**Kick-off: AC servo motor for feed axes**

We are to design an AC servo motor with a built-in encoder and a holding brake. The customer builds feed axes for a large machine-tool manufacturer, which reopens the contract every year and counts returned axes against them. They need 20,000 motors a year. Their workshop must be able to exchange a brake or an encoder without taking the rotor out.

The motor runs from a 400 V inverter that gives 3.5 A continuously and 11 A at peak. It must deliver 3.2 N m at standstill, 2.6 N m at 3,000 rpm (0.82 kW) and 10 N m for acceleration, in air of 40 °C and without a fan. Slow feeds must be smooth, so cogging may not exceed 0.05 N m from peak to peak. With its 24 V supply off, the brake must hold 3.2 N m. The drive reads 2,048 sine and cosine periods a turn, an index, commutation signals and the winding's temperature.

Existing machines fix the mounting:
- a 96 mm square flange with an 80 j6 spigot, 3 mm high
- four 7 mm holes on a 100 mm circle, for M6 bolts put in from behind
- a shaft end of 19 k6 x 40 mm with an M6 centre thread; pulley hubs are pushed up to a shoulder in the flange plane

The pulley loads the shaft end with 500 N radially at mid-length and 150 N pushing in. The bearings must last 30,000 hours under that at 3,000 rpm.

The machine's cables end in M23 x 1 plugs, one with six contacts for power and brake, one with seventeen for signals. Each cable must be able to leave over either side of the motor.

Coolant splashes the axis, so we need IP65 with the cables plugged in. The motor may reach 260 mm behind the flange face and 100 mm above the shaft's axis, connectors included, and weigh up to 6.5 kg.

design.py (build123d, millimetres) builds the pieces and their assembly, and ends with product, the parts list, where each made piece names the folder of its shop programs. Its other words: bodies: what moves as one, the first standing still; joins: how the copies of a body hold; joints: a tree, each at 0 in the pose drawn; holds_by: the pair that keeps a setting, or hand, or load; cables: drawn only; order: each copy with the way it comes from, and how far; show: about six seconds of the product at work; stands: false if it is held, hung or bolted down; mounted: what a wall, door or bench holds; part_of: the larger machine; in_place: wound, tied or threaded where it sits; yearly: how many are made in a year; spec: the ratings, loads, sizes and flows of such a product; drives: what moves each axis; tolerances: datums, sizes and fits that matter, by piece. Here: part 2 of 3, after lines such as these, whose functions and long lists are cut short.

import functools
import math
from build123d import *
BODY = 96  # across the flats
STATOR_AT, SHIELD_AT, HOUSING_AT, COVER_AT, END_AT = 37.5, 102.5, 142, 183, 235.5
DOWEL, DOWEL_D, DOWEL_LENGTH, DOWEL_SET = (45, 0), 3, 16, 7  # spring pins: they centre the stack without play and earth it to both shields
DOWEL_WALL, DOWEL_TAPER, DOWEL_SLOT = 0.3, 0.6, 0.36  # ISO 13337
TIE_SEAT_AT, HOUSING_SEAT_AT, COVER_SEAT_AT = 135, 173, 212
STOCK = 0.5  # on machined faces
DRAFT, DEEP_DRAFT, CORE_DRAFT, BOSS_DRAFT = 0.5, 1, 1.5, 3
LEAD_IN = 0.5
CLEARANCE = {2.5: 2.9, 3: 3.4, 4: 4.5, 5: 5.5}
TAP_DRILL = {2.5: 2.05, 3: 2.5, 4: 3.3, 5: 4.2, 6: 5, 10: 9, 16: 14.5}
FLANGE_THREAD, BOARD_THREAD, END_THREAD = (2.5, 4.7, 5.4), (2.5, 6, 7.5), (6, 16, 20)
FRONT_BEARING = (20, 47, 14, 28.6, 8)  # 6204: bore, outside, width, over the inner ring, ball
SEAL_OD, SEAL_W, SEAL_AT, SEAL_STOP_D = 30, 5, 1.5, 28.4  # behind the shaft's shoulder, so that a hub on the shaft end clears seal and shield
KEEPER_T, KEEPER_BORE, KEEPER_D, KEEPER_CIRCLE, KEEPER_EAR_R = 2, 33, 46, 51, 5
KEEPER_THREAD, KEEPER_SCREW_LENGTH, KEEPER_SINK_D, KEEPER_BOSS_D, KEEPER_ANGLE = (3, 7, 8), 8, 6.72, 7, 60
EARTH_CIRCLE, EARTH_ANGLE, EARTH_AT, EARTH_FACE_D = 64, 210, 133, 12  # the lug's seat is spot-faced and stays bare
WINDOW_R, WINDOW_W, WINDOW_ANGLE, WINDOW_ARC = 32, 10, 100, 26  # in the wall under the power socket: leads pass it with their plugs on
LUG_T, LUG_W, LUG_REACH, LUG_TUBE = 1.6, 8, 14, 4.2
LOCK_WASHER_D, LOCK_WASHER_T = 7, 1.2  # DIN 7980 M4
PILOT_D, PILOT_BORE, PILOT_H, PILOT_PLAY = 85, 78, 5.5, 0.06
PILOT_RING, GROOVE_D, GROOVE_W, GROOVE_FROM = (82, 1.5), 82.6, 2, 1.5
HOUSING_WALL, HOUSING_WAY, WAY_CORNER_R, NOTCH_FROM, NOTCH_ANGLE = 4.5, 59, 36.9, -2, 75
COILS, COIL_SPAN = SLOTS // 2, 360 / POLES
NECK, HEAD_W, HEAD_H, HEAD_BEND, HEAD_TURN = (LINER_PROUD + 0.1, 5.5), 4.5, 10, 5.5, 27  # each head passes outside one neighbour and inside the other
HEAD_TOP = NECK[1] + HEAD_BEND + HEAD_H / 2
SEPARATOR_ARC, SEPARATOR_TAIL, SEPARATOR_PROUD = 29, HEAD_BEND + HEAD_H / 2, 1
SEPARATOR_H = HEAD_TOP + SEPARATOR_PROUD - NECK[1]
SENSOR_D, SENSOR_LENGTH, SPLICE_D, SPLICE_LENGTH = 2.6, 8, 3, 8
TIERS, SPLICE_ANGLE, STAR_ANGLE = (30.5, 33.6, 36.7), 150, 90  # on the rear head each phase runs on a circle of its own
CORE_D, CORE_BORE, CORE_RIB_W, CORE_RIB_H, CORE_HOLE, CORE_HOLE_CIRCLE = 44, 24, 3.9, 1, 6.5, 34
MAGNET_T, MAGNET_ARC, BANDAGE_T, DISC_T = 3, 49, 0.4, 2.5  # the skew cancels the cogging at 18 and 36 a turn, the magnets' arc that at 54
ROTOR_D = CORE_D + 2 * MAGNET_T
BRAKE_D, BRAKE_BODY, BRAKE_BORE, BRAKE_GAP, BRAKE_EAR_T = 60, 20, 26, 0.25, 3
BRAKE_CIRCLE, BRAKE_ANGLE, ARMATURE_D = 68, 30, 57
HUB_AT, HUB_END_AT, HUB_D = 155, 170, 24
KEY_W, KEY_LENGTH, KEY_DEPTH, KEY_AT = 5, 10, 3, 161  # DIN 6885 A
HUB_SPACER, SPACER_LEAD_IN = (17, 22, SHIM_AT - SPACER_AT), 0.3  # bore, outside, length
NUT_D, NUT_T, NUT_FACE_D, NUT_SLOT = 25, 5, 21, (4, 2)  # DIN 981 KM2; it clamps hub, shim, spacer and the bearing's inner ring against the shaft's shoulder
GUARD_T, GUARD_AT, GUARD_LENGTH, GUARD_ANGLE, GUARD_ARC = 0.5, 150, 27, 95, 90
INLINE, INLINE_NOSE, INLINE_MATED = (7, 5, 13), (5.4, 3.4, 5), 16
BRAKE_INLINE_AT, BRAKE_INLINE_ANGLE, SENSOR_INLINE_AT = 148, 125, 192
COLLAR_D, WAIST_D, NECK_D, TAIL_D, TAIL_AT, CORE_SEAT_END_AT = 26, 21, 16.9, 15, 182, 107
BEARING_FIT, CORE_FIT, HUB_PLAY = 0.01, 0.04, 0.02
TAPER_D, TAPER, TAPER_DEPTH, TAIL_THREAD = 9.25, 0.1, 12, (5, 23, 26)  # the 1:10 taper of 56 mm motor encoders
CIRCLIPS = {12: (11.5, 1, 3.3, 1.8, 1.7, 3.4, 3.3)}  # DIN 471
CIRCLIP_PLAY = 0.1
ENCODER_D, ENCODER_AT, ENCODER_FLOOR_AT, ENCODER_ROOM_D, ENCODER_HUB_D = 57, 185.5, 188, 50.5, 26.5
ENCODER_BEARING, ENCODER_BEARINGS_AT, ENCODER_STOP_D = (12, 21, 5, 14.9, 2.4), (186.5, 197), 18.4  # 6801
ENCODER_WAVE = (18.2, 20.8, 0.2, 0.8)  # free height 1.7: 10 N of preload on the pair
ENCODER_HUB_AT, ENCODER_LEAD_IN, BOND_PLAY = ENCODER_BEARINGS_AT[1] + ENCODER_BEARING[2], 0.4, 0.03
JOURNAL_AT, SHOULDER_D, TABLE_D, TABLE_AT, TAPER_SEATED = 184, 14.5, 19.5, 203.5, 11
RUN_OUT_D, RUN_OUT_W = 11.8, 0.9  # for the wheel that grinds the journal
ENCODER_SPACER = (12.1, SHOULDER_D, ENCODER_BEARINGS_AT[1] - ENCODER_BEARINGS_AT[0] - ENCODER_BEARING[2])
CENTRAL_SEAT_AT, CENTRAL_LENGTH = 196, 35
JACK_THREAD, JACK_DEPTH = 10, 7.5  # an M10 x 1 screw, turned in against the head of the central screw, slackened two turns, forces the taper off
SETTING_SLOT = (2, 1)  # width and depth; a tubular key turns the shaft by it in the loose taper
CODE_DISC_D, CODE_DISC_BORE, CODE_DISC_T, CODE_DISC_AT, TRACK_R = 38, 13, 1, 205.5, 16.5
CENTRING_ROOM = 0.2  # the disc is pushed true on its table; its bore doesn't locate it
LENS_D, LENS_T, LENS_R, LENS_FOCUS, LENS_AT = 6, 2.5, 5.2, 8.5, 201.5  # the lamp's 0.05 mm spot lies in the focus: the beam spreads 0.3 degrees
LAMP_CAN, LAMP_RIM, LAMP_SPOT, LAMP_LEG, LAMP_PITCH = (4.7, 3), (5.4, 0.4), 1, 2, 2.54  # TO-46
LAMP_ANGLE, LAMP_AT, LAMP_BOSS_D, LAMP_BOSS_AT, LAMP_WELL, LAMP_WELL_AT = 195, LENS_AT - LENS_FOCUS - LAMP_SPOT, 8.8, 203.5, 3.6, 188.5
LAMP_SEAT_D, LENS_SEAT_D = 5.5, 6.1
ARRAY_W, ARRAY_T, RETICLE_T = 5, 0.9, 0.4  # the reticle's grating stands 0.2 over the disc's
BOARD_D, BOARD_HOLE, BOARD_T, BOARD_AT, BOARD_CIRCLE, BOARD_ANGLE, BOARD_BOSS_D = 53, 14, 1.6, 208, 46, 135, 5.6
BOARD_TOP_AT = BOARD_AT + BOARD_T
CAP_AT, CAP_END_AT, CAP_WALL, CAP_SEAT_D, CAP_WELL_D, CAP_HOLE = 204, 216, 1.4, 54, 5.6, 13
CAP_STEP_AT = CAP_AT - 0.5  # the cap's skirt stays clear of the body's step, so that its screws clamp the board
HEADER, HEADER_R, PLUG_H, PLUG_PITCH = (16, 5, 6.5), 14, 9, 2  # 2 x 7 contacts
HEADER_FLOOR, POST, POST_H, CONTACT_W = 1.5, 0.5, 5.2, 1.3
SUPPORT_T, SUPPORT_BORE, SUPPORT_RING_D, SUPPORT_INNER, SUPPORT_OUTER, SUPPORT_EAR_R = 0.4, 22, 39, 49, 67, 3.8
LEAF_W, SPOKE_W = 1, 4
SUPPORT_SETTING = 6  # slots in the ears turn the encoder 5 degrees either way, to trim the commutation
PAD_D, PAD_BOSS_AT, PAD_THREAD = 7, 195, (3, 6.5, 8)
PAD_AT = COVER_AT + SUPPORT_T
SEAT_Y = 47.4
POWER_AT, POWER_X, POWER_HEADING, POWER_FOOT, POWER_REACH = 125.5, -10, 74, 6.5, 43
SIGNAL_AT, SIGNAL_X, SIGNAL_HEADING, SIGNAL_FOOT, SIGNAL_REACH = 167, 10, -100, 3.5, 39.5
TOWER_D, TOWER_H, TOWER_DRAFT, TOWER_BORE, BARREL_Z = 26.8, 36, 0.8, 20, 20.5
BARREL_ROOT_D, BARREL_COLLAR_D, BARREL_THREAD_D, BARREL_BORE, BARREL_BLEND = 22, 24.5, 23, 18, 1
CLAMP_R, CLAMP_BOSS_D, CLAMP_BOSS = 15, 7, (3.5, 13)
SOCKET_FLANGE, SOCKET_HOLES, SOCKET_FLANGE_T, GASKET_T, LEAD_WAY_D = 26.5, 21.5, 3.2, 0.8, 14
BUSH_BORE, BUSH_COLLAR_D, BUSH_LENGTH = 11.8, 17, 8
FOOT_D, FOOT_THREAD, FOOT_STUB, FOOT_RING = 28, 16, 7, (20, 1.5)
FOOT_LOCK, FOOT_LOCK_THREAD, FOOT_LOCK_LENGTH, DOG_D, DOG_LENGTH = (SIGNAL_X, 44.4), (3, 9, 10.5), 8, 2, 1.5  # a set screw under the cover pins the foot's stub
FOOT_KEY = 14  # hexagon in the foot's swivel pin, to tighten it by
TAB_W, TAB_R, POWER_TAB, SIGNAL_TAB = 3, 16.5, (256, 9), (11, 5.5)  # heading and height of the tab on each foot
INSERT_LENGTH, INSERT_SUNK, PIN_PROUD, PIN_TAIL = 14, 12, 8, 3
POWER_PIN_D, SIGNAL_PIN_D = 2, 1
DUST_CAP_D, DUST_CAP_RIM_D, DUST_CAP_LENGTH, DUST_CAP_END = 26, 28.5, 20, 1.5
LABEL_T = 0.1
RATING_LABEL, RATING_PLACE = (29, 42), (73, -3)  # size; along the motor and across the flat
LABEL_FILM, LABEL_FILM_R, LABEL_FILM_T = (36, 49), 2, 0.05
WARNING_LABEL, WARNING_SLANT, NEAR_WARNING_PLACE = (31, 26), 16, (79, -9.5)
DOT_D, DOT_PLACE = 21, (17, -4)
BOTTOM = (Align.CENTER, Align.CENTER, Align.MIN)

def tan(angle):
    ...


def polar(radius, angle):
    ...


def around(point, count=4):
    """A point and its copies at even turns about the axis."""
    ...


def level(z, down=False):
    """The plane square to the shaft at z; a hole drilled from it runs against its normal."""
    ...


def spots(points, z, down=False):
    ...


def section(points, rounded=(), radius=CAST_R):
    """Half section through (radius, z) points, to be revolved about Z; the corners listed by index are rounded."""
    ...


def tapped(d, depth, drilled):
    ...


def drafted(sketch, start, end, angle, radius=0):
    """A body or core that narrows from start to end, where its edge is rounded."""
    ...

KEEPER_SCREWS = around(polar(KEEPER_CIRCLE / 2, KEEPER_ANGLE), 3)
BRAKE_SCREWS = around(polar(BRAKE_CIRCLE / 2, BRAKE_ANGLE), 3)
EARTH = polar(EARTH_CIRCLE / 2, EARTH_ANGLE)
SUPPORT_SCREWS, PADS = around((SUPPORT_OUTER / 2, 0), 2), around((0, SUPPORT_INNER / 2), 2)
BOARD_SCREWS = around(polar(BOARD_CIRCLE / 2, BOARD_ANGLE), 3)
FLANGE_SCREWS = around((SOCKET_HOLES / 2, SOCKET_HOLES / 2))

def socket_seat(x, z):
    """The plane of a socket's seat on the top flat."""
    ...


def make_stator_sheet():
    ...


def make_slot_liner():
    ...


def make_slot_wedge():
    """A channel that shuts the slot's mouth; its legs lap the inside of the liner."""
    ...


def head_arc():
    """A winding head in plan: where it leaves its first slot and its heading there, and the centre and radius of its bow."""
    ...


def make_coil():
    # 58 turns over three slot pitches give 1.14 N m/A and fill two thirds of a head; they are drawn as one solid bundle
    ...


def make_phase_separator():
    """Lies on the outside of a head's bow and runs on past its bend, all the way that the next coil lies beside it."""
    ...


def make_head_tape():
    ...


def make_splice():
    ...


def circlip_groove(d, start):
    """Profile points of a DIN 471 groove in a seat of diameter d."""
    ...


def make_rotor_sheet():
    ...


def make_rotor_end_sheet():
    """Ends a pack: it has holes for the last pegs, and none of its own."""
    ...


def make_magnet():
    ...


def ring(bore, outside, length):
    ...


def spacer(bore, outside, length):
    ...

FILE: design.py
def make_balance_disc():
    # The holes that balancing drills differ from rotor to rotor and are left out
    return ring(CORE_BORE, ROTOR_D, DISC_T)


def keeper_outline():
    with BuildSketch() as outline:
        with Locations(Rot(Z=KEEPER_ANGLE)):
            Circle(KEEPER_D / 2)
        with PolarLocations(KEEPER_CIRCLE / 4, 3, KEEPER_ANGLE):
            SlotCenterToCenter(KEEPER_CIRCLE / 2, 2 * KEEPER_EAR_R)
        fillet(outline.vertices().sort_by_distance((0, 0, 0))[:6], 2.5)
    return outline.sketch


def make_keeper_plate():
    with BuildPart() as plate:
        extrude(keeper_outline(), KEEPER_T)
        Hole(KEEPER_BORE / 2)
        with Locations(spots(KEEPER_SCREWS, KEEPER_T)):
            CounterSinkHole(CLEARANCE[3] / 2, KEEPER_SINK_D / 2, counter_sink_angle=90)
    return plate.part


# ---------------------------------------------------------------- Brake


def make_brake_magnet():
    """Permanent magnet and release coil in a steel pot; the ears centre it in the shield's pilot ring."""
    with BuildPart() as pot:
        with BuildSketch():
            with PolarLocations(BRAKE_CIRCLE / 2, 3, BRAKE_ANGLE):
                Rectangle(12, 12)
            Circle((PILOT_BORE - PILOT_PLAY) / 2, mode=Mode.INTERSECT)
        extrude(amount=BRAKE_EAR_T)
        chamfer(pot.edges().group_by(Axis.Z)[0].filter_by(GeomType.CIRCLE), LEAD_IN)
        Cylinder(BRAKE_D / 2, BRAKE_BODY, align=BOTTOM)
        Hole(BRAKE_BORE / 2)
        with BuildSketch(Plane.XY.offset(BRAKE_BODY)):  # potted coil between the two pole faces
            Circle(0.43 * BRAKE_D)
            Circle(0.33 * BRAKE_D, mode=Mode.SUBTRACT)
        extrude(amount=-1, mode=Mode.SUBTRACT)
        with Locations(BRAKE_SCREWS):
            Hole(CLEARANCE[4] / 2)
    return pot.part


def make_brake_armature():
    """Armature disc, diaphragm spring and keyed hub."""
    face, end = HOUSING_AT + BRAKE_BODY + BRAKE_GAP - HUB_AT, HUB_END_AT - HUB_AT
    disc, spring, rim, rivets = face + 3.5, face + 4.25, ARMATURE_D / 2, 0.38 * BRAKE_D
    with BuildPart() as armature:
        revolve(section([(TAIL_D / 2, 0.4), (TAIL_D / 2 + 0.4, 0), (HUB_D / 2, 0), (HUB_D / 2, spring), (rivets - 3, spring), (rivets - 3, disc), (rim / 2, disc), (rim / 2, face), (rim, face),
                         (rim, disc), (rivets + 3, disc), (rivets + 3, spring), (rim - 1, spring), (rim - 1, end), (TAIL_D / 2, end)]), Axis.Z)
        with BuildSketch():
            Rectangle(KEY_W + HUB_PLAY, TAIL_D / 2 + 2.3, align=(Align.CENTER, Align.MIN))
        extrude(amount=end, mode=Mode.SUBTRACT)
    return armature.part


def make_hub_spacer():
    return spacer(*HUB_SPACER)


def make_hub_nut():
    rim, face = NUT_D / 2, NUT_FACE_D / 2
    with BuildPart() as nut:
        revolve(section([(TAIL_D / 2, 0), (face, 0), (rim, (rim - face) * tan(30)), (rim, NUT_T), (TAIL_D / 2, NUT_T)]), Axis.Z)
        with PolarLocations(rim, 4):
            Box(2 * NUT_SLOT[1], NUT_SLOT[0], NUT_T, align=BOTTOM, mode=Mode.SUBTRACT)
    return nut.part


def make_lead_guard():
    """Lies on the brake's pot and reaches over the turning armature, under the leads."""
    with BuildPart() as guard:
        with BuildSketch(Plane.XZ):
            with Locations(((BRAKE_D + GUARD_T) / 2, 0)):
                Rectangle(GUARD_T, GUARD_LENGTH)
        revolve(axis=Axis.Z, revolution_arc=GUARD_ARC)
    return guard.part


# ---------------------------------------------------------------- Encoder

LAMP = polar(TRACK_R, LAMP_ANGLE)
ENCODER_SEAT_R = (ENCODER_BEARING[1] + BOND_PLAY) / 2
ENCODER_WAVE_AT = ENCODER_BEARINGS_AT[0] + ENCODER_BEARING[2]
ENCODER_STOPS = (ENCODER_WAVE_AT + ENCODER_WAVE[3] - ENCODER_AT, ENCODER_BEARINGS_AT[1] - ENCODER_AT)


@functools.cache
def encoder_body_casting():
    floor, hub, rim, pad = ENCODER_FLOOR_AT - ENCODER_AT, ENCODER_HUB_AT - ENCODER_AT, BOARD_AT - ENCODER_AT + STOCK, ENCODER_AT - PAD_AT + STOCK
    seat, stop, outer, room = ENCODER_SEAT_R - 0.3, ENCODER_STOP_D / 2 - 0.4, ENCODER_D / 2, ENCODER_ROOM_D / 2
    with BuildSketch() as well:
        with Locations(Rot(Z=LAMP_ANGLE) * Pos(TRACK_R + LAMP_BOSS_D / 4, 0)):
            SlotCenterToCenter(LAMP_SEAT_D, LAMP_WELL)
    with BuildPart() as casting:
        revolve(section([(seat, 0), (outer, 0), (outer - rim * tan(CORE_DRAFT), rim), (room, rim), (room - rim * tan(2), floor), (ENCODER_HUB_D / 2 + hub * tan(2), floor), (ENCODER_HUB_D / 2, hub),
                         (seat, hub), (seat - 0.3, ENCODER_STOPS[1] + STOCK), (stop, ENCODER_STOPS[1] + STOCK), (stop - 0.3, ENCODER_STOPS[0] - STOCK), (seat - 0.3, ENCODER_STOPS[0] - STOCK)], [4, 5], 1), Axis.Z)
        with Locations(spots(BOARD_SCREWS, floor - 1)):
            Cone(BOARD_BOSS_D / 2 + rim * tan(2), BOARD_BOSS_D / 2, rim - floor + 1, align=BOTTOM)
        with Locations(spots(PADS, floor - 1)):
            Cone(PAD_D / 2, PAD_D / 2 - 0.5, PAD_BOSS_AT - ENCODER_FLOOR_AT + 1, align=BOTTOM)
        with Locations(spots(PADS, 0, down=True)):  # pads for the torque support
            Cone(PAD_D / 2 + 0.2, PAD_D / 2, pad, align=BOTTOM)
        # Tower for the lamp and its lens, open to one side for the wires
        tower, bore = LAMP_BOSS_AT - ENCODER_FLOOR_AT + 1, LAMP_BOSS_AT - LAMP_AT - STOCK
        with Locations((*LAMP, floor - 1)):
            Cone(LAMP_BOSS_D / 2 + tower * tan(2), LAMP_BOSS_D / 2, tower, align=BOTTOM)
        with Locations((*LAMP, LAMP_AT + STOCK - ENCODER_AT)):
            Cone(LAMP_RIM[0] / 2 - bore * tan(2), LAMP_RIM[0] / 2, bore, align=BOTTOM, mode=Mode.SUBTRACT)
        add(drafted(well.sketch, LAMP_BOSS_AT - ENCODER_AT, LAMP_WELL_AT - ENCODER_AT, 2), mode=Mode.SUBTRACT)
    return casting.part


def make_encoder_body():
    hub, rim, pad, step = ENCODER_HUB_AT - ENCODER_AT, BOARD_AT - ENCODER_AT, PAD_AT - ENCODER_AT, CAP_STEP_AT - ENCODER_AT
    seat, stop, lead = ENCODER_SEAT_R, ENCODER_STOP_D / 2, ENCODER_LEAD_IN
    with BuildPart() as body:
        add(encoder_body_casting())
        # Turned: pads, both bearing seats, the board's seat and the step for the cap
        revolve(section([(0, pad - 1), (ENCODER_D, pad - 1), (ENCODER_D, pad), (seat + lead, pad), (seat + lead, 0), (seat, lead), (seat, ENCODER_STOPS[0]), (stop, ENCODER_STOPS[0]),
                         (stop, ENCODER_STOPS[1]), (seat, ENCODER_STOPS[1]), (seat, hub - lead), (seat + lead, hub), (seat + lead, rim), (CAP_SEAT_D / 2 - lead, rim), (CAP_SEAT_D / 2, rim - lead),
                         (CAP_SEAT_D / 2, step), (ENCODER_D, step), (ENCODER_D, rim + 1), (0, rim + 1)]), Axis.Z, mode=Mode.SUBTRACT)
        with Locations(spots(PADS, pad, down=True)):
            add(tapped(*PAD_THREAD), mode=Mode.SUBTRACT)
        with Locations(spots(BOARD_SCREWS, rim)):
            add(tapped(*BOARD_THREAD), mode=Mode.SUBTRACT)
        with Locations(spots([LAMP], LAMP_BOSS_AT - ENCODER_AT)):
            CounterBoreHole(LAMP_SEAT_D / 2, LENS_SEAT_D / 2, LAMP_BOSS_AT - LENS_AT, LAMP_BOSS_AT - LAMP_AT)
    return body.part


JOURNAL_D = ENCODER_BEARING[0] + BEARING_FIT / 2
ENCODER_CLIP_AT = ENCODER_BEARINGS_AT[0] - CIRCLIPS[12][1]
DISC_PILOT_D = CODE_DISC_BORE - 2 * CENTRING_ROOM


def from_gauge(*points):
    """In the encoder's shaft z = 0 is the taper's gauge plane, at the end of the motor's shaft."""
    return [(radius, z - TAIL_AT) for radius, z in points]


ENCODER_NOSE = from_gauge(((TAPER_D - TAPER_SEATED * TAPER) / 2, TAIL_AT - TAPER_SEATED), ((TAPER_D + (JOURNAL_AT - TAIL_AT) * TAPER) / 2, JOURNAL_AT),
                          (JOURNAL_D / 2 - 0.3, JOURNAL_AT), (JOURNAL_D / 2, JOURNAL_AT + 0.3))
ENCODER_SHOULDER = from_gauge((SHOULDER_D / 2, ENCODER_HUB_AT), (SHOULDER_D / 2, TABLE_AT), (TABLE_D / 2, TABLE_AT))
ENCODER_PILOT = from_gauge((DISC_PILOT_D / 2, CODE_DISC_AT), (DISC_PILOT_D / 2, BOARD_AT - 0.3), (DISC_PILOT_D / 2 - 0.3, BOARD_AT))


def make_encoder_shaft():
    groove = from_gauge(*circlip_groove(JOURNAL_D, ENCODER_CLIP_AT - CIRCLIP_PLAY))
    run_out = from_gauge((JOURNAL_D / 2, ENCODER_HUB_AT - RUN_OUT_W), (RUN_OUT_D / 2, ENCODER_HUB_AT - RUN_OUT_W), (RUN_OUT_D / 2, ENCODER_HUB_AT))
    with BuildPart() as shaft:
        revolve(section([(0, -TAPER_SEATED), *ENCODER_NOSE, *groove, *run_out, *ENCODER_SHOULDER, *from_gauge((TABLE_D / 2, CODE_DISC_AT)), *ENCODER_PILOT, (0, BOARD_AT - TAIL_AT)]), Axis.Z)
        Hole(CLEARANCE[5] / 2)
        with Locations(level(BOARD_AT - TAIL_AT)):
            CounterBoreHole(TAP_DRILL[JACK_THREAD] / 2, JACK_THREAD / 2, JACK_DEPTH, BOARD_AT - CENTRAL_SEAT_AT)
            Box(TABLE_D, SETTING_SLOT[0], 2 * SETTING_SLOT[1], mode=Mode.SUBTRACT)
    return shaft.part


def make_code_disc():
    return ring(CODE_DISC_BORE, CODE_DISC_D, CODE_DISC_T)


def make_encoder_spacer():
    return spacer(*ENCODER_SPACER)


def make_lens():
    with BuildPart() as lens:
        with BuildSketch(Plane.XZ):
            with Locations((0, LENS_T - LENS_R)):
                Circle(LENS_R)
            Rectangle(LENS_D / 2, LENS_R, align=Align.MIN, mode=Mode.INTERSECT)
        revolve(axis=Axis.Z)
    return lens.part


def make_photosensor():
    with BuildPart() as chip:
        Box(ARRAY_W, ARRAY_W, ARRAY_T, align=BOTTOM)
    return chip.part


def make_reticle():
    with BuildPart() as glass:
        Box(ARRAY_W, ARRAY_W, RETICLE_T, align=BOTTOM)
    return glass.part


BOARD_SCREW_HOLE = 2.7
HEADER_PLACE = Rot(Z=NOTCH_ANGLE - 90) * Pos(0, HEADER_R)
LAMP_PAD_R, LAMP_PAD_PITCH = 23, 2


def make_scanning_board():
    with BuildPart() as board:
        with BuildSketch():
            Circle(BOARD_D / 2)
            Circle(BOARD_HOLE / 2, mode=Mode.SUBTRACT)
            with Locations(BOARD_SCREWS):
                Circle(BOARD_SCREW_HOLE / 2, mode=Mode.SUBTRACT)
        extrude(amount=BOARD_T)
    return board.part


def cap_wells(width):
    with BuildSketch() as well:
        with Locations((BOARD_CIRCLE / 2 + width, 0)):
            SlotCenterToCenter(2 * width, width)
    return well.sketch


def encoder_cap_room():
    """The inside of the encoder's cap, with its window for the plug and its hole for the central screw."""
    height, seat, inner = CAP_END_AT - CAP_AT, BOARD_TOP_AT - CAP_AT, CAP_SEAT_D / 2 + 0.15
    with BuildSketch() as openings:
        Circle(CAP_HOLE / 2 + 0.05)
        with Locations(HEADER_PLACE):
            RectangleRounded(HEADER[0] + 0.8, HEADER[1] + 0.8, 0.5)
    with BuildPart() as room:
        revolve(section([(0, 0), (inner, 0), (inner - height * tan(1), height - CAP_WALL), (0, height - CAP_WALL)], [2], 0.6), Axis.Z)
        with PolarLocations(0, 3, BOARD_ANGLE):
            add(drafted(cap_wells(CAP_WELL_D + 2 * CAP_WALL), seat, height, -1), mode=Mode.SUBTRACT)
        for opening in openings.faces():
            add(drafted(opening, height - CAP_WALL, height, 2))
    return room.part


def make_encoder_cap():
    height, seat = CAP_END_AT - CAP_AT, BOARD_TOP_AT - CAP_AT
    with BuildPart() as cap:
        revolve(section([(0, 0), (ENCODER_D / 2, 0), (ENCODER_D / 2 - height * tan(1), height), (0, height)], [2], 2), Axis.Z)
        add(encoder_cap_room(), mode=Mode.SUBTRACT)
        with PolarLocations(0, 3, BOARD_ANGLE):  # wells whose floors press the board down
            add(drafted(cap_wells(CAP_WELL_D), seat + CAP_WALL, height + 1, -1), mode=Mode.SUBTRACT)
        with Locations(BOARD_SCREWS):
            Hole(CLEARANCE[2.5] / 2)
    return cap.part


def make_dust_foil():
    with BuildPart() as foil:
        Cylinder(CAP_HOLE / 2 + 3, LABEL_T, align=BOTTOM)
    return foil.part


CONTACTS = [((k // 2 - 3) * PLUG_PITCH, (k % 2 - 0.5) * PLUG_PITCH) for k in range(14)]


def make_header():
    with BuildPart() as header:
        Box(*HEADER, align=BOTTOM)
        with BuildSketch(Plane.XY.offset(HEADER_FLOOR)):
            Rectangle(HEADER[0] - 1, HEADER[1] - 1)
            Rectangle(3, HEADER[1], align=(Align.CENTER, Align.MIN))  # keyway
        extrude(amount=HEADER[2], mode=Mode.SUBTRACT)
        with Locations(CONTACTS):
            Box(POST, POST, 2 * HEADER[2], mode=Mode.SUBTRACT)
        with GridLocations(PLUG_PITCH, 0, len(CONTACTS) // 2, 1):
            Box(POST, HEADER[1], POST, mode=Mode.SUBTRACT)
    return header.part


def make_header_pin():
    with BuildPart() as pin:
        Box(POST, POST, POST_H, align=BOTTOM)
        Box(POST, HEADER[1] / 2 - 0.3, POST / 2, align=(Align.CENTER, Align.MIN, Align.MIN))  # solder tail
    return pin.part


def make_plug():
    with BuildPart() as plug:
        with BuildSketch(Plane.XY.offset(HEADER_FLOOR)):
            Rectangle(HEADER[0] - 1, HEADER[1] - 1)
            Rectangle(2.8, HEADER[1] / 2, align=(Align.CENTER, Align.MIN))  # key
        extrude(amount=PLUG_H - HEADER_FLOOR)
        with Locations((0, 0, HEADER[2])):
            Box(HEADER[0], HEADER[1], PLUG_H - HEADER[2], align=BOTTOM)
        with Locations(CONTACTS):
            Box(CONTACT_W, CONTACT_W, 2 * PLUG_H, mode=Mode.SUBTRACT)
    return plug.part


def make_plug_contact():
    with BuildPart() as contact:
        with Locations((0, 0, HEADER_FLOOR + 1)):
            Box(CONTACT_W, CONTACT_W, PLUG_H - HEADER_FLOOR - 1, align=BOTTOM)
        Box(POST, POST, POST_H + 0.5, align=BOTTOM, mode=Mode.SUBTRACT)
    return contact.part


def support_outline():
    with BuildSketch() as outline:
        Rectangle(SUPPORT_INNER + LEAF_W, SUPPORT_INNER + LEAF_W)
        Rectangle(SUPPORT_OUTER, PAD_D)
        Rectangle(PAD_D, SUPPORT_INNER + PAD_D)
        with Locations(SUPPORT_SCREWS):
            Rectangle(2 * SUPPORT_EAR_R, SUPPORT_SETTING + 2 * SUPPORT_EAR_R)
        fillet(outline.vertices(), 1)
    return outline.sketch


def support_slots():
    """They leave a square of eight leaves, whose corners a ring ties together: 2,400 N m/rad in torsion, 60 N/mm across the shaft, and soft along it."""
    with BuildSketch() as slots:
        Rectangle(SUPPORT_INNER - LEAF_W, SUPPORT_INNER - LEAF_W)
        with Locations(Rot(Z=45)):
            Circle(SUPPORT_RING_D / 2, mode=Mode.SUBTRACT)
        with Locations(Rot(Z=45), Rot(Z=-45)):
            Rectangle(2 * SUPPORT_INNER, SPOKE_W, mode=Mode.SUBTRACT)
        with Locations(PADS):
            Rectangle(PAD_D, PAD_D, mode=Mode.SUBTRACT)
        fillet(slots.vertices(), 0.6)
    return slots.sketch


def make_torque_support():
    with BuildPart() as support:
        with BuildSketch():
            add(support_outline())
            Circle(SUPPORT_BORE / 2, mode=Mode.SUBTRACT)
            add(support_slots(), mode=Mode.SUBTRACT)
            with Locations(SUPPORT_SCREWS):
                SlotCenterToCenter(SUPPORT_SETTING, CLEARANCE[3], rotation=90, mode=Mode.SUBTRACT)
            with Locations(PADS):
                Circle(CLEARANCE[3] / 2, mode=Mode.SUBTRACT)
        extrude(amount=SUPPORT_T)
    return support.part


# ---------------------------------------------------------------- Sockets

POWER_PINS = around((0, 4.8), 5) + [(0, 0)]  # across and above the barrel's axis
SIGNAL_PINS = around((0, 6.2), 11) + around((0, 3), 5) + [(0, 0)]
SWIVEL_H = 7


def foot_tab(heading, height, base):
    with BuildPart() as tab:
        with Locations(Rot(Z=heading) * Pos(TOWER_D / 2 + 0.2, 0, base)):
            Box(TAB_R - TOWER_D / 2 - 0.2, TAB_W, height - base, align=(Align.MIN, Align.CENTER, Align.MIN))
        fillet(tab.edges(), 0.4)
    return tab.part


def socket_flange_outline():
    with BuildSketch() as outline:
        RectangleRounded(SOCKET_FLANGE, SOCKET_FLANGE, 3)
        Circle(LEAD_WAY_D / 2, mode=Mode.SUBTRACT)
        with Locations(FLANGE_SCREWS):
            Circle(2.7 / 2, mode=Mode.SUBTRACT)
    return outline.sketch


def make_socket_gasket():
    with BuildPart() as gasket:
        extrude(socket_flange_outline(), GASKET_T + 0.15)  # as thick as it is before the screws squeeze it
        Hole(BUSH_COLLAR_D / 2 + 0.5)
    return gasket.part


def make_lead_bush():
    """Keeps the power leads off the edges of the drilled hole; the socket's flange holds its collar down."""
    bore, shank, collar, lean = BUSH_BORE / 2, LEAD_WAY_D / 2 - 0.1, BUSH_COLLAR_D / 2, BUSH_LENGTH * tan(DEEP_DRAFT)
    with BuildPart() as bush:
        revolve(section([(bore, GASKET_T), (collar, GASKET_T), (collar, 0), (shank, 0), (shank - lean, -BUSH_LENGTH), (bore - lean, -BUSH_LENGTH)], [0, 4], 0.5), Axis.Z)
    return bush.part


def make_power_flange():
    with BuildPart() as flange:
        with BuildSketch(Plane.XY.offset(GASKET_T)):
            add(socket_flange_outline())
        extrude(amount=SOCKET_FLANGE_T)
        fillet(flange.faces().sort_by(Axis.Z)[-1].outer_wire().edges(), 0.5)
        neck = math.hypot(*FLANGE_SCREWS[0]) - 2.7
        revolve(section([(BUSH_BORE / 2, GASKET_T), (neck, GASKET_T), (neck, POWER_FOOT), *swivel_pin(POWER_FOOT)]), Axis.Z)
        add(foot_tab(*POWER_TAB, GASKET_T))
    return flange.part


def swivel_pin(foot):
    """Profile points of the hollow pin that an elbow turns on."""
    pin = TOWER_BORE / 2 - 0.03
    return [(pin, foot), (pin, foot + SWIVEL_H - LEAD_IN), (pin - LEAD_IN, foot + SWIVEL_H), (LEAD_WAY_D / 2 + 1, foot + SWIVEL_H), (BUSH_BORE / 2, foot)]


def make_signal_foot():
    stub, groove = FOOT_THREAD / 2, FOOT_RING[0] / 2
    with BuildPart() as foot:
        revolve(section([(BUSH_BORE / 2, -FOOT_STUB), (stub - 1, -FOOT_STUB), (stub, 1 - FOOT_STUB), (stub, 0), (groove, 0), (groove, 0.8 * FOOT_RING[1]), (groove + GROOVE_W, 0.8 * FOOT_RING[1]),
                         (groove + GROOVE_W, 0), (FOOT_D / 2, 0), (FOOT_D / 2, SIGNAL_FOOT), *swivel_pin(SIGNAL_FOOT)], [9], 0.6), Axis.Z)
        add(foot_tab(*SIGNAL_TAB, 0.6))
        with BuildSketch(Plane.XY.offset(SIGNAL_FOOT / 2)):
            RegularPolygon(FOOT_KEY / 2, 6, major_radius=False)
        extrude(amount=2 * SWIVEL_H, mode=Mode.SUBTRACT)
        with Locations(Plane((-stub, 0, FOOT_LOCK[1] - SEAT_Y), z_dir=(-1, 0, 0))):  # spotted through the set screw's hole once the foot is tight
            Hole(DOG_D / 2, DOG_LENGTH)
    return foot.part

def elbow(reach, marker=False):
    """The outside of an angled socket's turning part: tower, hood with its clamp screw, and the M23 x 1 barrel along +X."""
    barrel, collar = Plane.YZ.shift_origin((0, 0, BARREL_Z)), reach + DUST_CAP_END - DUST_CAP_LENGTH - 0.5
    with BuildSketch() as plan:
        Circle(TOWER_D / 2)
        with Locations(Pos(0.7 - TOWER_D, 0) * Rot(Z=180)):  # flute that lets a key down to the clamp screw
            Circle(TOWER_D / 2, mode=Mode.SUBTRACT)
    with BuildPart() as shell:
        add(drafted(plan.sketch, 0, TOWER_H, TOWER_DRAFT))
        fillet(shell.edges().filter_by_position(Axis.Z, 1, TOWER_H - 1).sort_by(Axis.X)[:2], 3)
        fillet(shell.edges().group_by(Axis.Z)[-1], 1)
        # Root of the barrel, blended into the tower
        with Locations(barrel):
            Cylinder(BARREL_ROOT_D / 2, collar, align=BOTTOM)
        fillet(shell.edges(Select.NEW), BARREL_BLEND)
        # Seam between hood and front
        with BuildPart(mode=Mode.PRIVATE) as seam:
            with BuildSketch(Plane.XZ):
                with Locations((TOWER_D / 2 + 3, 0)):
                    RectangleRounded(TOWER_D + 0.6, 2 * BARREL_Z + 16.6, 3.3)
                    RectangleRounded(TOWER_D, 2 * BARREL_Z + 16, 3, mode=Mode.SUBTRACT)
            extrude(amount=TOWER_D, both=True)
            Cone(TOWER_D / 2 - 0.3, TOWER_D / 2 - 0.8, TOWER_H, align=BOTTOM, mode=Mode.SUBTRACT)
            with Locations(barrel):
                Cylinder(BARREL_ROOT_D / 2 + BARREL_BLEND, collar, align=BOTTOM, mode=Mode.SUBTRACT)
        add(seam.part, mode=Mode.SUBTRACT)
        # Latch windows at the foot of the hood
        with BuildSketch(*[Plane.YZ.rotated((0, 0, 180 + turn)).offset(TOWER_D / 2 - 1.6) for turn in (-48, 48)]):
            with Locations((0, 3.6)):
                RectangleRounded(4, 5.6, 0.8)
        extrude(amount=2, mode=Mode.SUBTRACT)
        # Clamp boss and the head of its screw
        with BuildSketch(Plane.XY.offset(CLAMP_BOSS[0])):
            with Locations((2 - CLAMP_R, 0)):
                SlotCenterToCenter(4, CLAMP_BOSS_D)
        extrude(amount=CLAMP_BOSS[1] - CLAMP_BOSS[0])
        with Locations((-CLAMP_R, 0, CLAMP_BOSS[1])):
            add(cap_screw(2.5, 8))
        # Barrel: collar with its marker, and thread
        with Locations(barrel):
            with Locations((0, 0, collar - 4.5)):
                Cone(BARREL_ROOT_D / 2, BARREL_COLLAR_D / 2, 1.5, align=BOTTOM)
            with Locations((0, 0, collar - 3)):
                Cylinder(BARREL_COLLAR_D / 2, 3, align=BOTTOM)
                Cylinder(BARREL_THREAD_D / 2, reach - collar + 3, align=BOTTOM)
                if marker:
                    with Locations((0, BARREL_COLLAR_D / 2)):
                        Cone(0.6, 1.3, 3, align=BOTTOM)
        chamfer(shell.edges().group_by(Axis.X)[-1], 0.6)
        with Locations(barrel):
            Cylinder(BARREL_BORE / 2, reach, align=BOTTOM, mode=Mode.SUBTRACT)
        Cylinder(TOWER_BORE / 2, TOWER_H - 2, align=BOTTOM, mode=Mode.SUBTRACT)
    return shell.part


def make_power_elbow():
    return elbow(POWER_REACH, marker=True)


def make_signal_elbow():
    return elbow(SIGNAL_REACH)


def insert(pins, d):
    with BuildPart() as body:
        with BuildSketch():
            Circle(BARREL_BORE / 2)
            with Locations((0, BARREL_BORE / 2)):  # keyway for the plug
                Rectangle(2, 2, mode=Mode.SUBTRACT)
            with Locations(pins):
                Circle(d / 2, mode=Mode.SUBTRACT)
        extrude(amount=INSERT_LENGTH)
        add(ring(BARREL_BORE - 3, BARREL_BORE, INSERT_LENGTH / 2))
    return body.part


def make_power_insert():
    return insert(POWER_PINS, POWER_PIN_D)


def make_signal_insert():
    return insert(SIGNAL_PINS, SIGNAL_PIN_D)


def contact_pin(d):
    with BuildPart() as pin:
        revolve(section([(0, -PIN_TAIL), (d / 2 + 0.4, -PIN_TAIL), (d / 2 + 0.4, 0), (d / 2, 0), (d / 2, INSERT_LENGTH + PIN_PROUD), (0, INSERT_LENGTH + PIN_PROUD)], [4], 0.4 * d), Axis.Z)
    return pin.part


def make_power_pin():
    return contact_pin(POWER_PIN_D)


def make_signal_pin():
    return contact_pin(SIGNAL_PIN_D)


def make_dust_cap():
    """Its closed end lies on z = 0; the soft skirt stretches over the crests of the M23 x 1 thread."""
    skirt, grip = DUST_CAP_LENGTH - DUST_CAP_END, BARREL_THREAD_D / 2 - 0.25
    with BuildPart() as cap:
        revolve(section([(0, 0.6), (1.2, 0.6), (2.2, 0.2), (DUST_CAP_D / 2 - 0.8, 0.2), (DUST_CAP_D / 2 - 0.4, 0), (DUST_CAP_RIM_D / 2 - 0.05, 0), (DUST_CAP_RIM_D / 2, DUST_CAP_END),
                         (DUST_CAP_D / 2, DUST_CAP_END), (DUST_CAP_D / 2 - skirt * tan(1), DUST_CAP_LENGTH), (grip + 0.5, DUST_CAP_LENGTH), (grip + skirt * tan(DRAFT), DUST_CAP_LENGTH - 0.8),
                         (grip, DUST_CAP_END), (0, DUST_CAP_END)], [5, 7, 11], 0.5), Axis.Z)
    return cap.part


# ---------------------------------------------------------------- Labels


def label(size, radius, thickness=LABEL_T):
    with BuildPart() as film:
        with BuildSketch():
            RectangleRounded(*size, radius)
        extrude(amount=thickness)
    return film.part


def make_rating_label():
    return label(RATING_LABEL, 2)


def make_label_film():
    return label(LABEL_FILM, LABEL_FILM_R, LABEL_FILM_T)


def make_warning_label():
    return label(WARNING_LABEL, 0.5)


def make_round_label():
    with BuildPart() as film:
        Cylinder(DOT_D / 2, LABEL_T, align=BOTTOM)
    return film.part


# ---------------------------------------------------------------- Standard parts

CAP_SCREWS = {2.5: (4.5, 2), 3: (5.5, 2.5), 4: (7, 3), 5: (8.5, 4)}  # ISO 4762: head, key


@functools.cache
def cap_screw(d, length):
    head, key = CAP_SCREWS[d]
    with BuildPart() as screw:
        revolve(section([(0, -length), (0.38 * d, -length), (d / 2, 0.12 * d - length), (d / 2, 0), (head / 2, 0), (head / 2, 0.9 * d), (0.45 * head, d), (0, d)]), Axis.Z)
        with BuildSketch(Plane.XY.offset(d)):
            RegularPolygon(key / 2, 6, major_radius=False)
        extrude(amount=-0.55 * d, mode=Mode.SUBTRACT)
    return screw.part


def make_keeper_screw():
    """ISO 10642, countersunk."""
    d, length = KEEPER_THREAD[0], KEEPER_SCREW_LENGTH
    with BuildPart() as screw:
        revolve(section([(0, -length), (0.4 * d, -length), (d / 2, 0.1 * d - length), (d / 2, (d - KEEPER_SINK_D) / 2), (KEEPER_SINK_D / 2, 0), (0, 0)]), Axis.Z)
        with BuildSketch():
            RegularPolygon(1, 6, major_radius=False)
        extrude(amount=-1.1, mode=Mode.SUBTRACT)
    return screw.part


def make_lock_washer():
    """Pressed flat."""
    with BuildPart() as washer:
        add(ring(LOCK_WASHER_D - 2 * LOCK_WASHER_T, LOCK_WASHER_D, LOCK_WASHER_T))
        with Locations(Pos(LOCK_WASHER_D / 2, 0, LOCK_WASHER_T / 2) * Rot(X=30)):
            Box(LOCK_WASHER_D / 2, 0.25, 4 * LOCK_WASHER_T, mode=Mode.SUBTRACT)
    return washer.part


def make_set_screw():
    """ISO 4028, dog point."""
    radius, shoulder = FOOT_LOCK_THREAD[0] / 2, DOG_LENGTH - FOOT_LOCK_LENGTH
    with BuildPart() as screw:
        revolve(section([(0, -FOOT_LOCK_LENGTH), (DOG_D / 2, -FOOT_LOCK_LENGTH), (DOG_D / 2, shoulder), (radius, shoulder + LEAD_IN), (radius, -0.3), (radius - 0.3, 0), (0, 0)]), Axis.Z)
        with BuildSketch():
            RegularPolygon(radius / 2, 6, major_radius=False)
        extrude(amount=-2, mode=Mode.SUBTRACT)
    return screw.part


def make_dowel():
    """As fitted; free, it is 0.3 to 0.5 larger."""
    with BuildPart() as dowel:
        Cylinder(DOWEL_D / 2, DOWEL_LENGTH, align=BOTTOM)
        chamfer(dowel.edges().filter_by(GeomType.CIRCLE), DOWEL_TAPER, DOWEL_WALL / 2)
        Hole(DOWEL_D / 2 - DOWEL_WALL)
        Box(DOWEL_D, DOWEL_SLOT, DOWEL_LENGTH, align=(Align.MIN, Align.CENTER, Align.MIN), mode=Mode.SUBTRACT)
    return dowel.part


def inner_ring(bore, outside, width, over, ball):
    with BuildPart() as body:
        add(ring(bore, over, width))
        chamfer(body.edges().filter_by(GeomType.CIRCLE).group_by(SortBy.RADIUS)[0], 0.3)
        with Locations((0, 0, width / 2)):
            Torus((bore + outside) / 4, ball / 2 + 0.02, mode=Mode.SUBTRACT)
    return body.part


def outer_ring(bore, outside, width, over, ball):
    with BuildPart() as body:
        add(ring(over + 0.6, outside, width))
        chamfer(body.edges().filter_by(GeomType.CIRCLE).group_by(SortBy.RADIUS)[-1], 0.3)
        with Locations((0, 0, width / 2)):
            Cylinder((bore + outside - over) / 2, 0.8 * width, mode=Mode.SUBTRACT)
            Torus((bore + outside) / 4, ball / 2)
    return body.part


def circlip(d):
    groove, thick, lug, back, hole, wide, gap = CIRCLIPS[d]
    inner, across = groove / 2, (gap + wide) / 2
    with BuildPart() as clip:
        with BuildSketch() as flat:
            with Locations((0, 0.2 * back)):
                Circle(inner + 0.8 * back)  # off centre: the ring thins toward its lugs
            with Locations((-across, -0.6 * inner), (across, -0.6 * inner)):
                Rectangle(wide, inner + lug, align=(Align.CENTER, Align.MAX))
            Circle(inner + lug, mode=Mode.INTERSECT)
            Circle(inner, mode=Mode.SUBTRACT)
            Rectangle(gap, inner + 2 * lug, align=(Align.CENTER, Align.MAX), mode=Mode.SUBTRACT)
            fillet(flat.vertices(), 0.15 * back)
            down = math.sqrt((inner + lug - hole) ** 2 - across**2)
            with Locations((-across, -down), (across, -down)):
                Circle(hole / 2, mode=Mode.SUBTRACT)  # for the pliers
        extrude(amount=thick)
    return clip.part


def o_ring(bore, cord):
    with BuildPart() as seal:
        Torus((bore + cord) / 2, cord / 2)
    return seal.part


def make_shaft_seal():
    """As fitted; free, its lip is 1 mm smaller and its case 0.2 larger. The open side faces the weather."""
    shaft, room = FRONT_BEARING[0] / 2, (SEAL_OD - FRONT_BEARING[0]) / 2
    case = [(0.93, 0), (1, 0.1), (1, 0.9), (0.93, 1), (0.76, 1), (0.72, 0.95), (0.72, 0.28)]
    lip = [(0.3, 0.28), (0.25, 0.42), (0.3, 0.56), (0.3, 0.76), (0.36, 0.8), (0.36, 0.88), (0.3, 0.95), (0.23, 0.95), (0, 0.72), (0.205, 0.28), (0.22, 0)]
    with BuildPart() as seal:
        revolve(section([(shaft + a * room, b * SEAL_W) for a, b in case] + [(shaft + a * SEAL_W, b * SEAL_W) for a, b in lip]), Axis.Z)
        with Locations((0, 0, 0.66 * SEAL_W)):
            Torus(shaft + 0.34 * SEAL_W, 0.07 * SEAL_W)  # garter spring
    return seal.part


def wave_washer(bore, outside, strip, height):
    wave = (height - strip) / 2
    rims = [Edge.make_spline([(*polar(d / 2, turn), wave + polar(wave, 3 * turn)[0]) for turn in range(0, 360, 10)], periodic=True) for d in (bore, outside)]
    with BuildPart() as washer:
        extrude(Face.make_surface_from_curves(*rims), amount=strip, dir=(0, 0, 1))
    return washer.part


def make_key():
    with BuildPart() as key:
        with BuildSketch():
            SlotOverall(KEY_LENGTH, KEY_W)
        extrude(amount=KEY_W)
        chamfer(key.edges().filter_by(Plane.XY), 0.3)
    return key.part


def make_lamp():
    with BuildPart() as lamp:
        for d, height in (LAMP_CAN, LAMP_RIM):
            Cylinder(d / 2, height, align=BOTTOM)
        with GridLocations(LAMP_PITCH, 0, 2, 1):
            Cylinder(0.22, LAMP_LEG, align=(Align.CENTER, Align.CENTER, Align.MAX))
    return lamp.part


def make_earth_lug():
    with BuildPart() as lug:
        with BuildSketch():
            Circle(LUG_W / 2)
            Rectangle(LUG_W / 2, LUG_W, align=(Align.MIN, Align.CENTER))
            Circle(4.3 / 2, mode=Mode.SUBTRACT)
        extrude(amount=LUG_T)
        with BuildSketch(Plane.YZ.offset(LUG_W / 2 - 0.1)):  # the flat palm opens into the tube
            RectangleRounded(LUG_W, LUG_T, 0.2 * LUG_T, align=(Align.CENTER, Align.MIN))
        with BuildSketch(Plane.YZ.offset(LUG_REACH / 2)):
            RectangleRounded(LUG_TUBE, LUG_TUBE, LUG_TUBE / 2 - 0.1, align=(Align.CENTER, Align.MIN))
        loft()
        extrude(lug.faces().sort_by(Axis.X)[-1], LUG_REACH / 2)
        with Locations(Plane.YZ.offset(LUG_REACH).location * Pos(0, LUG_TUBE / 2)):
            Hole(2.6 / 2, LUG_REACH / 2)
    return lug.part


INLINE_POLES, INLINE_FLOOR = [(-PLUG_PITCH / 2, 0), (PLUG_PITCH / 2, 0)], INLINE[2] - INLINE_NOSE[2]


def inline_nose():
    """With its key, so that the poles can't be swapped."""
    with BuildSketch(Plane.XY.offset(INLINE_FLOOR)) as nose:
        Rectangle(*INLINE_NOSE[:2])
        Rectangle(PLUG_PITCH, INLINE[1] / 2, align=(Align.CENTER, Align.MIN))
    return nose.sketch


def inline_housing(start, end, nose_mode):
    with BuildPart() as housing:
        with BuildSketch(Plane.XY.offset(start)):
            RectangleRounded(*INLINE[:2], 0.8)
        extrude(amount=end - start)
        extrude(inline_nose(), INLINE_NOSE[2], mode=nose_mode)
        with Locations(INLINE_POLES):
            Box(CONTACT_W, CONTACT_W, 2 * INLINE_MATED, mode=Mode.SUBTRACT)
    return housing.part


def make_inline_socket():
    return inline_housing(0, INLINE[2], Mode.SUBTRACT)


def make_inline_plug():
    return inline_housing(INLINE[2], INLINE_MATED, Mode.ADD)


def make_inline_pin():
    with BuildPart() as pin:
        Box(CONTACT_W, CONTACT_W, INLINE_FLOOR, align=BOTTOM)
        Box(POST, POST, INLINE[2] - 1, align=BOTTOM)
    return pin.part


def make_inline_contact():
    with BuildPart() as contact:
        with Locations((0, 0, INLINE_FLOOR + 1)):
            Box(CONTACT_W, CONTACT_W, INLINE_MATED - INLINE_FLOOR - 1, align=BOTTOM)
        Box(POST, POST, INLINE[2] - 0.5, align=BOTTOM, mode=Mode.SUBTRACT)
    return contact.part


# ---------------------------------------------------------------- Places

MOTOR = Plane((0, 0, BODY / 2), x_dir=(0, -1, 0), z_dir=(-1, 0, 0)).location
FLIP = Rot(X=180)


def at(z, point=(0, 0), turn=0):
    """A place in the motor's frame."""
    return MOTOR * Pos(*point, z) * Rot(Z=turn)


def on_flat(side, place, drafted_from=None, turn=0):
    """A place on the flat that is turned by side from the top one."""
    along, across = place
    lean = 0 if drafted_from is None else DRAFT
    height = BODY / 2 - (along - (drafted_from or 0) + STOCK) * tan(lean)
    return at(0, turn=side) * Plane((across, height, along), x_dir=(0, tan(lean), -1), z_dir=(0, 1, tan(lean))).location * Rot(Z=turn)


POWER_SEAT, SIGNAL_SEAT = MOTOR * socket_seat(POWER_X, POWER_AT).location, MOTOR * socket_seat(SIGNAL_X, SIGNAL_AT).location
POWER_ELBOW, SIGNAL_ELBOW = POWER_SEAT * Pos(Z=POWER_FOOT) * Rot(Z=POWER_HEADING), SIGNAL_SEAT * Pos(Z=SIGNAL_FOOT) * Rot(Z=SIGNAL_HEADING)


def in_barrel(elbow_place, x):
    return elbow_place * Pos(x, 0, BARREL_Z) * Plane.YZ.location


POWER_INSERT, SIGNAL_INSERT = (in_barrel(place, reach - INSERT_SUNK - INSERT_LENGTH) for place, reach in ((POWER_ELBOW, POWER_REACH), (SIGNAL_ELBOW, SIGNAL_REACH)))
COIL_TURNS = [k * 360 / COILS for k in range(COILS)]
HEAD_MIDDLE_AT, SEPARATORS_AT = SHIELD_AT + NECK[1] + HEAD_BEND, (STATOR_AT - NECK[1] - SEPARATOR_H / 2, SHIELD_AT + NECK[1] + SEPARATOR_H / 2)
HEAD_END_AT = SHIELD_AT + HEAD_TOP
TIERS_AT = HEAD_END_AT + SEPARATOR_PROUD + SPLICE_D / 2
_, HEAD_HEADING, HEAD_CENTRE, HEAD_BOW = head_arc()
BOW_MIDDLE = math.degrees(math.atan2(HEAD_HEADING.Y, HEAD_HEADING.X)) - 90 + HEAD_TURN
SEPARATOR = Pos(HEAD_CENTRE) * Rot(Z=BOW_MIDDLE + HEAD_TURN) * FLIP


def on_bow(coil, z, turn=0, out=0):
    """A place on the bow of a coil's head, turned from its middle and moved out from its centre line."""
    return at(z, turn=COIL_TURNS[coil % COILS]) * Pos(HEAD_CENTRE) * Rot(Z=BOW_MIDDLE + turn) * Pos(HEAD_BOW + out, 0)


def on_tier(phase, angle, z=TIERS_AT):
    """A place on a phase's circle over the rear head; its Z runs along the circle."""
    return at(z, turn=angle) * Pos(TIERS[phase], 0) * Rot(X=-90)


SENSOR, STAR = on_bow(1, HEAD_MIDDLE_AT, -7, (HEAD_W + SENSOR_D) / 2), on_tier(1, STAR_ANGLE)
SPLICES = [on_tier(phase, SPLICE_ANGLE) for phase in range(3)]
LUG = at(EARTH_AT, EARTH, EARTH_ANGLE - 90) * FLIP


# ---------------------------------------------------------------- Wiring

PHASE_WIRE, EARTH_WIRE, BRAKE_WIRE, SIGNAL_WIRE, LAMP_WIRE = 1.7, 2.2, 1.3, 0.9, 0.6  # over the insulation
COIL_WIRE, SLEEVING = 1.4, "#e6d9a8 fabric"  # outside its coil the enamelled wire runs in a class F glass sleeve
FIRST_COIL, TIER_MEETS, DIVE = 3, (51, 29, 14), (1.5, 9)  # degrees: where each phase's circle meets its coils' bows, and where a wire leaves the bow and reaches the circle
WINDOW_LANE, HARNESS_R, HARNESS_W, HARNESS_TURN_AT = 0.75, 34, 13, 222.5
HARNESS_TIES_AT, GUARD_TIE_AT, STRAP_W, STRAP_T = (193, 201), 156, 2.5, 1
HARNESS = Rot(Z=-math.degrees(math.asin(SIGNAL_X / HARNESS_R))) * Pos(0, HARNESS_R)
SENSOR_INLINE = at(SENSOR_INLINE_AT) * HARNESS * Pos(-(HARNESS_W + INLINE[0]) / 2, 0)
BRAKE_INLINE = at(BRAKE_INLINE_AT, turn=BRAKE_INLINE_ANGLE - 90) * Pos(0, (BRAKE_D + INLINE[1]) / 2 + GUARD_T)
INLINES = (BRAKE_INLINE, SENSOR_INLINE)


def wire(d, colour, corners, bend=3.2):
    """A lead along straight runs through (body, point) corners, with bends of so many diameters."""
    ways = [(b - a).normalized() for (_, a), (_, b) in zip(corners, corners[1:])]
    through = [[*corners[0], ways[0]]]
    for (body, corner), before, after in zip(corners[1:], ways, ways[1:]):
        reach = bend * d * tan(before.get_angle(after) / 2)
        through += [[body, corner - before * reach, before], [body, corner + after * reach, after]]
    return {"d": d, "finish": colour, "through": [*through, [*corners[-1], ways[-1]]]}


def fixed(*places):
    return [("stator", place.position) for place in places]


def from_pin(body, elbow_place, insert_place, pin, radius):
    """From a contact's crimp, round the elbow and down through the socket's foot to a radius about the shaft."""
    knee = elbow_place * Pos(-0.8 * pin[1], 0.8 * pin[0], BARREL_Z + pin[1])
    x, _, z = (MOTOR.inverse() * knee).position
    return [(body, (insert_place * Pos(*pin, -PIN_TAIL)).position), (body, knee.position), *fixed(at(z, (x, math.sqrt(radius**2 - x**2))))]


def from_power_pin(k, radius=HARNESS_R):
    return from_pin("power socket", POWER_ELBOW, POWER_INSERT, POWER_PINS[k], radius)


def from_signal_pin(pin):
    return from_pin("signal socket", SIGNAL_ELBOW, SIGNAL_INSERT, pin, HARNESS_R - pin[0] / 4)


def in_window(z, across, up):
    return at(z, (across * WINDOW_LANE, WINDOW_R + GUARD_T + up * WINDOW_LANE))


def coil_angle(phase, k):
    """Where the k-th coil of a phase lies under its circle."""
    return COIL_TURNS[FIRST_COIL + phase] + TIER_MEETS[phase] + k * 2 * COIL_SPAN


def off_coil(phase, angle, way):
    """From a coil's bow up to its phase's circle."""
    return [on_tier(phase, angle + way * DIVE[0], HEAD_END_AT), on_tier(phase, angle + way * DIVE[1])]


def phase_wiring(phase, pin, colour):
    """The lead from its pin, under the lacing, to its splice; on to the first coil, and the two links that put the three coils in series."""
    lead = from_power_pin(pin, TIERS[phase]) + fixed(*[on_tier(phase, SPLICE_ANGLE - back) for back in (25, 15)], SPLICES[phase] * Pos(Z=-SPLICE_LENGTH / 2))
    runs = [[SPLICES[phase] * Pos(Z=SPLICE_LENGTH / 2)], *[off_coil(phase, coil_angle(phase, k), 1) for k in (0, 1)]]
    for k, run in enumerate(runs):
        start, end = coil_angle(phase, k - 1) if k else SPLICE_ANGLE, coil_angle(phase, k)
        run += [on_tier(phase, angle) for angle in range(round(start) + 20, round(end) - 15, 20)] + off_coil(phase, end, -1)[::-1]
    return [wire(PHASE_WIRE, f"{colour} plastic", lead), *[wire(COIL_WIRE, SLEEVING, fixed(*run)) for run in runs]]


def star_lead(phase):
    """From the last coil of a phase into the nearer end of the star splice."""
    way = 1 if phase == 2 else -1
    end = STAR * Pos((phase - 0.5) * COIL_WIRE * (way < 0), 0, way * SPLICE_LENGTH / 2)
    start = off_coil(phase, coil_angle(phase, 2), 1) if way < 0 else [on_bow(FIRST_COIL + phase + 6, HEAD_END_AT), end * Pos(Z=COIL_WIRE)]
    return wire(COIL_WIRE, SLEEVING, fixed(*start, end))


def along_harness(pin, turn_at):
    """From a signal contact, rearward past the encoder."""
    corners = from_signal_pin(pin)
    return [*corners, ("stator", Vector(at(turn_at).position.X, corners[-1][1].Y, corners[-1][1].Z))]


def encoder_lead(pin, k):
    turn_at, contact = HARNESS_TURN_AT + (1 - k % 2) * 1.5, HEADER_PLACE * Pos(CONTACTS[k])
    return wire(SIGNAL_WIRE, f"{ENCODER_COLOURS[k // 2]} plastic", along_harness(pin, turn_at) + fixed(at(turn_at) * contact, at(BOARD_TOP_AT + PLUG_H) * contact))


def brake_leads(k, side, colour):
    """One pole: from the power socket through the window to the inline plug, and from its socket into the brake."""
    pole, turn = BRAKE_INLINE * Pos(-side * PLUG_PITCH / 2, 0), INLINE_MATED + 6 + side
    feed = fixed(in_window(TIE_SEAT_AT, side, -1), in_window(BRAKE_INLINE_AT - 2, side, -1), in_window(BRAKE_INLINE_AT + turn, side, 0.5), pole * Pos(Z=turn), pole * Pos(Z=INLINE_MATED))
    tail = fixed(pole, pole * Pos(Z=-2), pole * Pos(0, -INLINE[1] / 2 - GUARD_T, -5))
    return [wire(BRAKE_WIRE, f"{colour} plastic", corners) for corners in (from_power_pin(k, HARNESS_R - 1) + feed, tail)]


def sensor_leads(pin, side, colour):
    """One pole: from the signal socket to the inline plug under the cover, and from its socket through notch and window to the winding head."""
    pole, turn = SENSOR_INLINE * Pos(-side * PLUG_PITCH / 2, 0), INLINE_MATED + 5 + side
    feed = along_harness(pin, SENSOR_INLINE_AT + turn) + fixed(pole * Pos(Z=turn), pole * Pos(Z=INLINE_MATED))
    tail = fixed(pole, pole * Pos(Z=-2), in_window(COVER_AT + 1, 3 - side, 3), in_window(HUB_END_AT, 3 - side, 3), in_window(BRAKE_INLINE_AT - 2, -side, 1), in_window(TIE_SEAT_AT, -side, 1),
                 SENSOR * Pos(0, side / 2, SENSOR_LENGTH + 2), SENSOR * Pos(0, side / 2, SENSOR_LENGTH / 2))
    return [wire(SIGNAL_WIRE, f"{colour} plastic", corners) for corners in (feed, tail)]


ENCODER_COLOURS = ["red", "white", "green", "blue", "yellow", "grey", "brown"]
WIRED_PINS = sorted(SIGNAL_PINS[:-1])  # the middle pin is for the screen of the drive's cable
SENSOR_PINS, ENCODER_PINS = WIRED_PINS[-2:], sorted(WIRED_PINS[:-2], key=lambda pin: -pin[1])


def cable_tie(inside, outside, head):
    with BuildPart() as tie:
        with BuildSketch():
            add(outside)
            with Locations(head):
                RectangleRounded(4, 4, 0.6, align=(Align.MIN, Align.CENTER))
            add(inside, mode=Mode.SUBTRACT)
        extrude(amount=STRAP_W)
    return tie.part


def make_harness_tie():
    """Drawn tight round the signal leads and the sensor's connector beside them."""
    inside, outside = (RectangleRounded(HARNESS_W + INLINE[0] + 2 * out, INLINE[1] + 2 * out, 0.8 + out) for out in (0, STRAP_T))
    return cable_tie(inside, outside, Pos((HARNESS_W + INLINE[0]) / 2, 0))


def round_brake(out):
    """The way of a strap round pot, guard and the brake's connector."""
    lift, top = 0.6 * GUARD_T, BRAKE_D / 2 + GUARD_T + INLINE[1] + out
    leaves = math.degrees(math.acos(BRAKE_D / 2 / (top - out)) + math.atan(INLINE[0] / 2 / top))
    with BuildSketch() as way:
        with Locations(polar(lift, GUARD_ANGLE)):
            Circle(BRAKE_D / 2 + lift + out)
        Polygon(polar(BRAKE_D / 2 + out, -leaves), (top, -(INLINE[0] + out) / 2), (top, (INLINE[0] + out) / 2), polar(BRAKE_D / 2 + out, leaves), rotation=BRAKE_INLINE_ANGLE, align=None)
    return way.sketch


def make_guard_tie():
    return cable_tie(round_brake(0), round_brake(STRAP_T), Rot(Z=GUARD_ANGLE + 120) * Pos(BRAKE_D / 2, 0))


# Rails; all come from the inverter in its cabinet, which also holds the stop circuit:
#   U, V, W    400 V class, 2.4 A rated, 9 A peak: power socket, three leads of 0.75 mm2 laced to the head, a splice each, three coils a phase in series, star splice
#   PE         middle pin of the power socket, 1.5 mm2, lug and screw on the rear shield; spring pins to the welded stack, and from it to the front shield
#   Brake      24 V, 0.5 A from the inverter's brake output: power socket, two leads through the window, keyed inline connector, release coil
#   Encoder    5 V, 0.1 A with sense lines, and A, B, R, C, D as pairs: signal socket, fourteen leads, keyed plug, scanning board; two leads on to the LED
#   KTY84      2 mA from the inverter's temperature input: signal socket, inline connector, two leads through the window, sensor on the winding head
# Leads have ETFE insulation for 600 V and 155 C. They run 40 mm down each swivel's axis and twist there: its whole range takes 2 mm from their bends.
cables = [
    *phase_wiring(0, 3, "red"), *phase_wiring(1, 1, "white"), *phase_wiring(2, 2, "blue"),
    *[star_lead(phase) for phase in range(3)],
    wire(EARTH_WIRE, "#9ab52a plastic", from_power_pin(5, HARNESS_R + 4) + fixed(at(POWER_AT - 1.7, polar(HARNESS_R + 3, 120)), at(POWER_AT, polar(HARNESS_R + 2, SPLICE_ANGLE + 10)),
                                                                                 LUG * Pos(LUG_REACH + 4, 0, LUG_TUBE / 2), LUG * Pos(LUG_REACH - 1, 0, LUG_TUBE / 2))),
    *brake_leads(0, 1, "red"), *brake_leads(4, -1, "black"),
    *sensor_leads(SENSOR_PINS[0], -1, "white"), *sensor_leads(SENSOR_PINS[1], 1, "brown"),
    *[encoder_lead(pin, k) for k, pin in enumerate(ENCODER_PINS)],
    *[wire(LAMP_WIRE, f"{colour} plastic", fixed(*[at(z, turn=LAMP_ANGLE) * Pos(x, y) for z, x, y in (
        (LAMP_AT - LAMP_LEG, TRACK_R + side * LAMP_PITCH / 2, 0), (LAMP_AT - LAMP_LEG, LAMP_PAD_R, side * LAMP_PAD_PITCH / 2), (BOARD_AT, LAMP_PAD_R, side * LAMP_PAD_PITCH / 2))]))
      for side, colour in ((1, "red"), (-1, "black"))],
]

if __name__ == "__main__":
    stator_sheet, liner, wedge, coil, separator, head_tape = make_stator_sheet(), make_slot_liner(), make_slot_wedge(), make_coil(), make_phase_separator(), make_head_tape()
    rotor_sheet, end_sheet, magnet, balance_disc, dowel, splice = make_rotor_sheet(), make_rotor_end_sheet(), make_magnet(), make_balance_disc(), make_dowel(), make_splice()
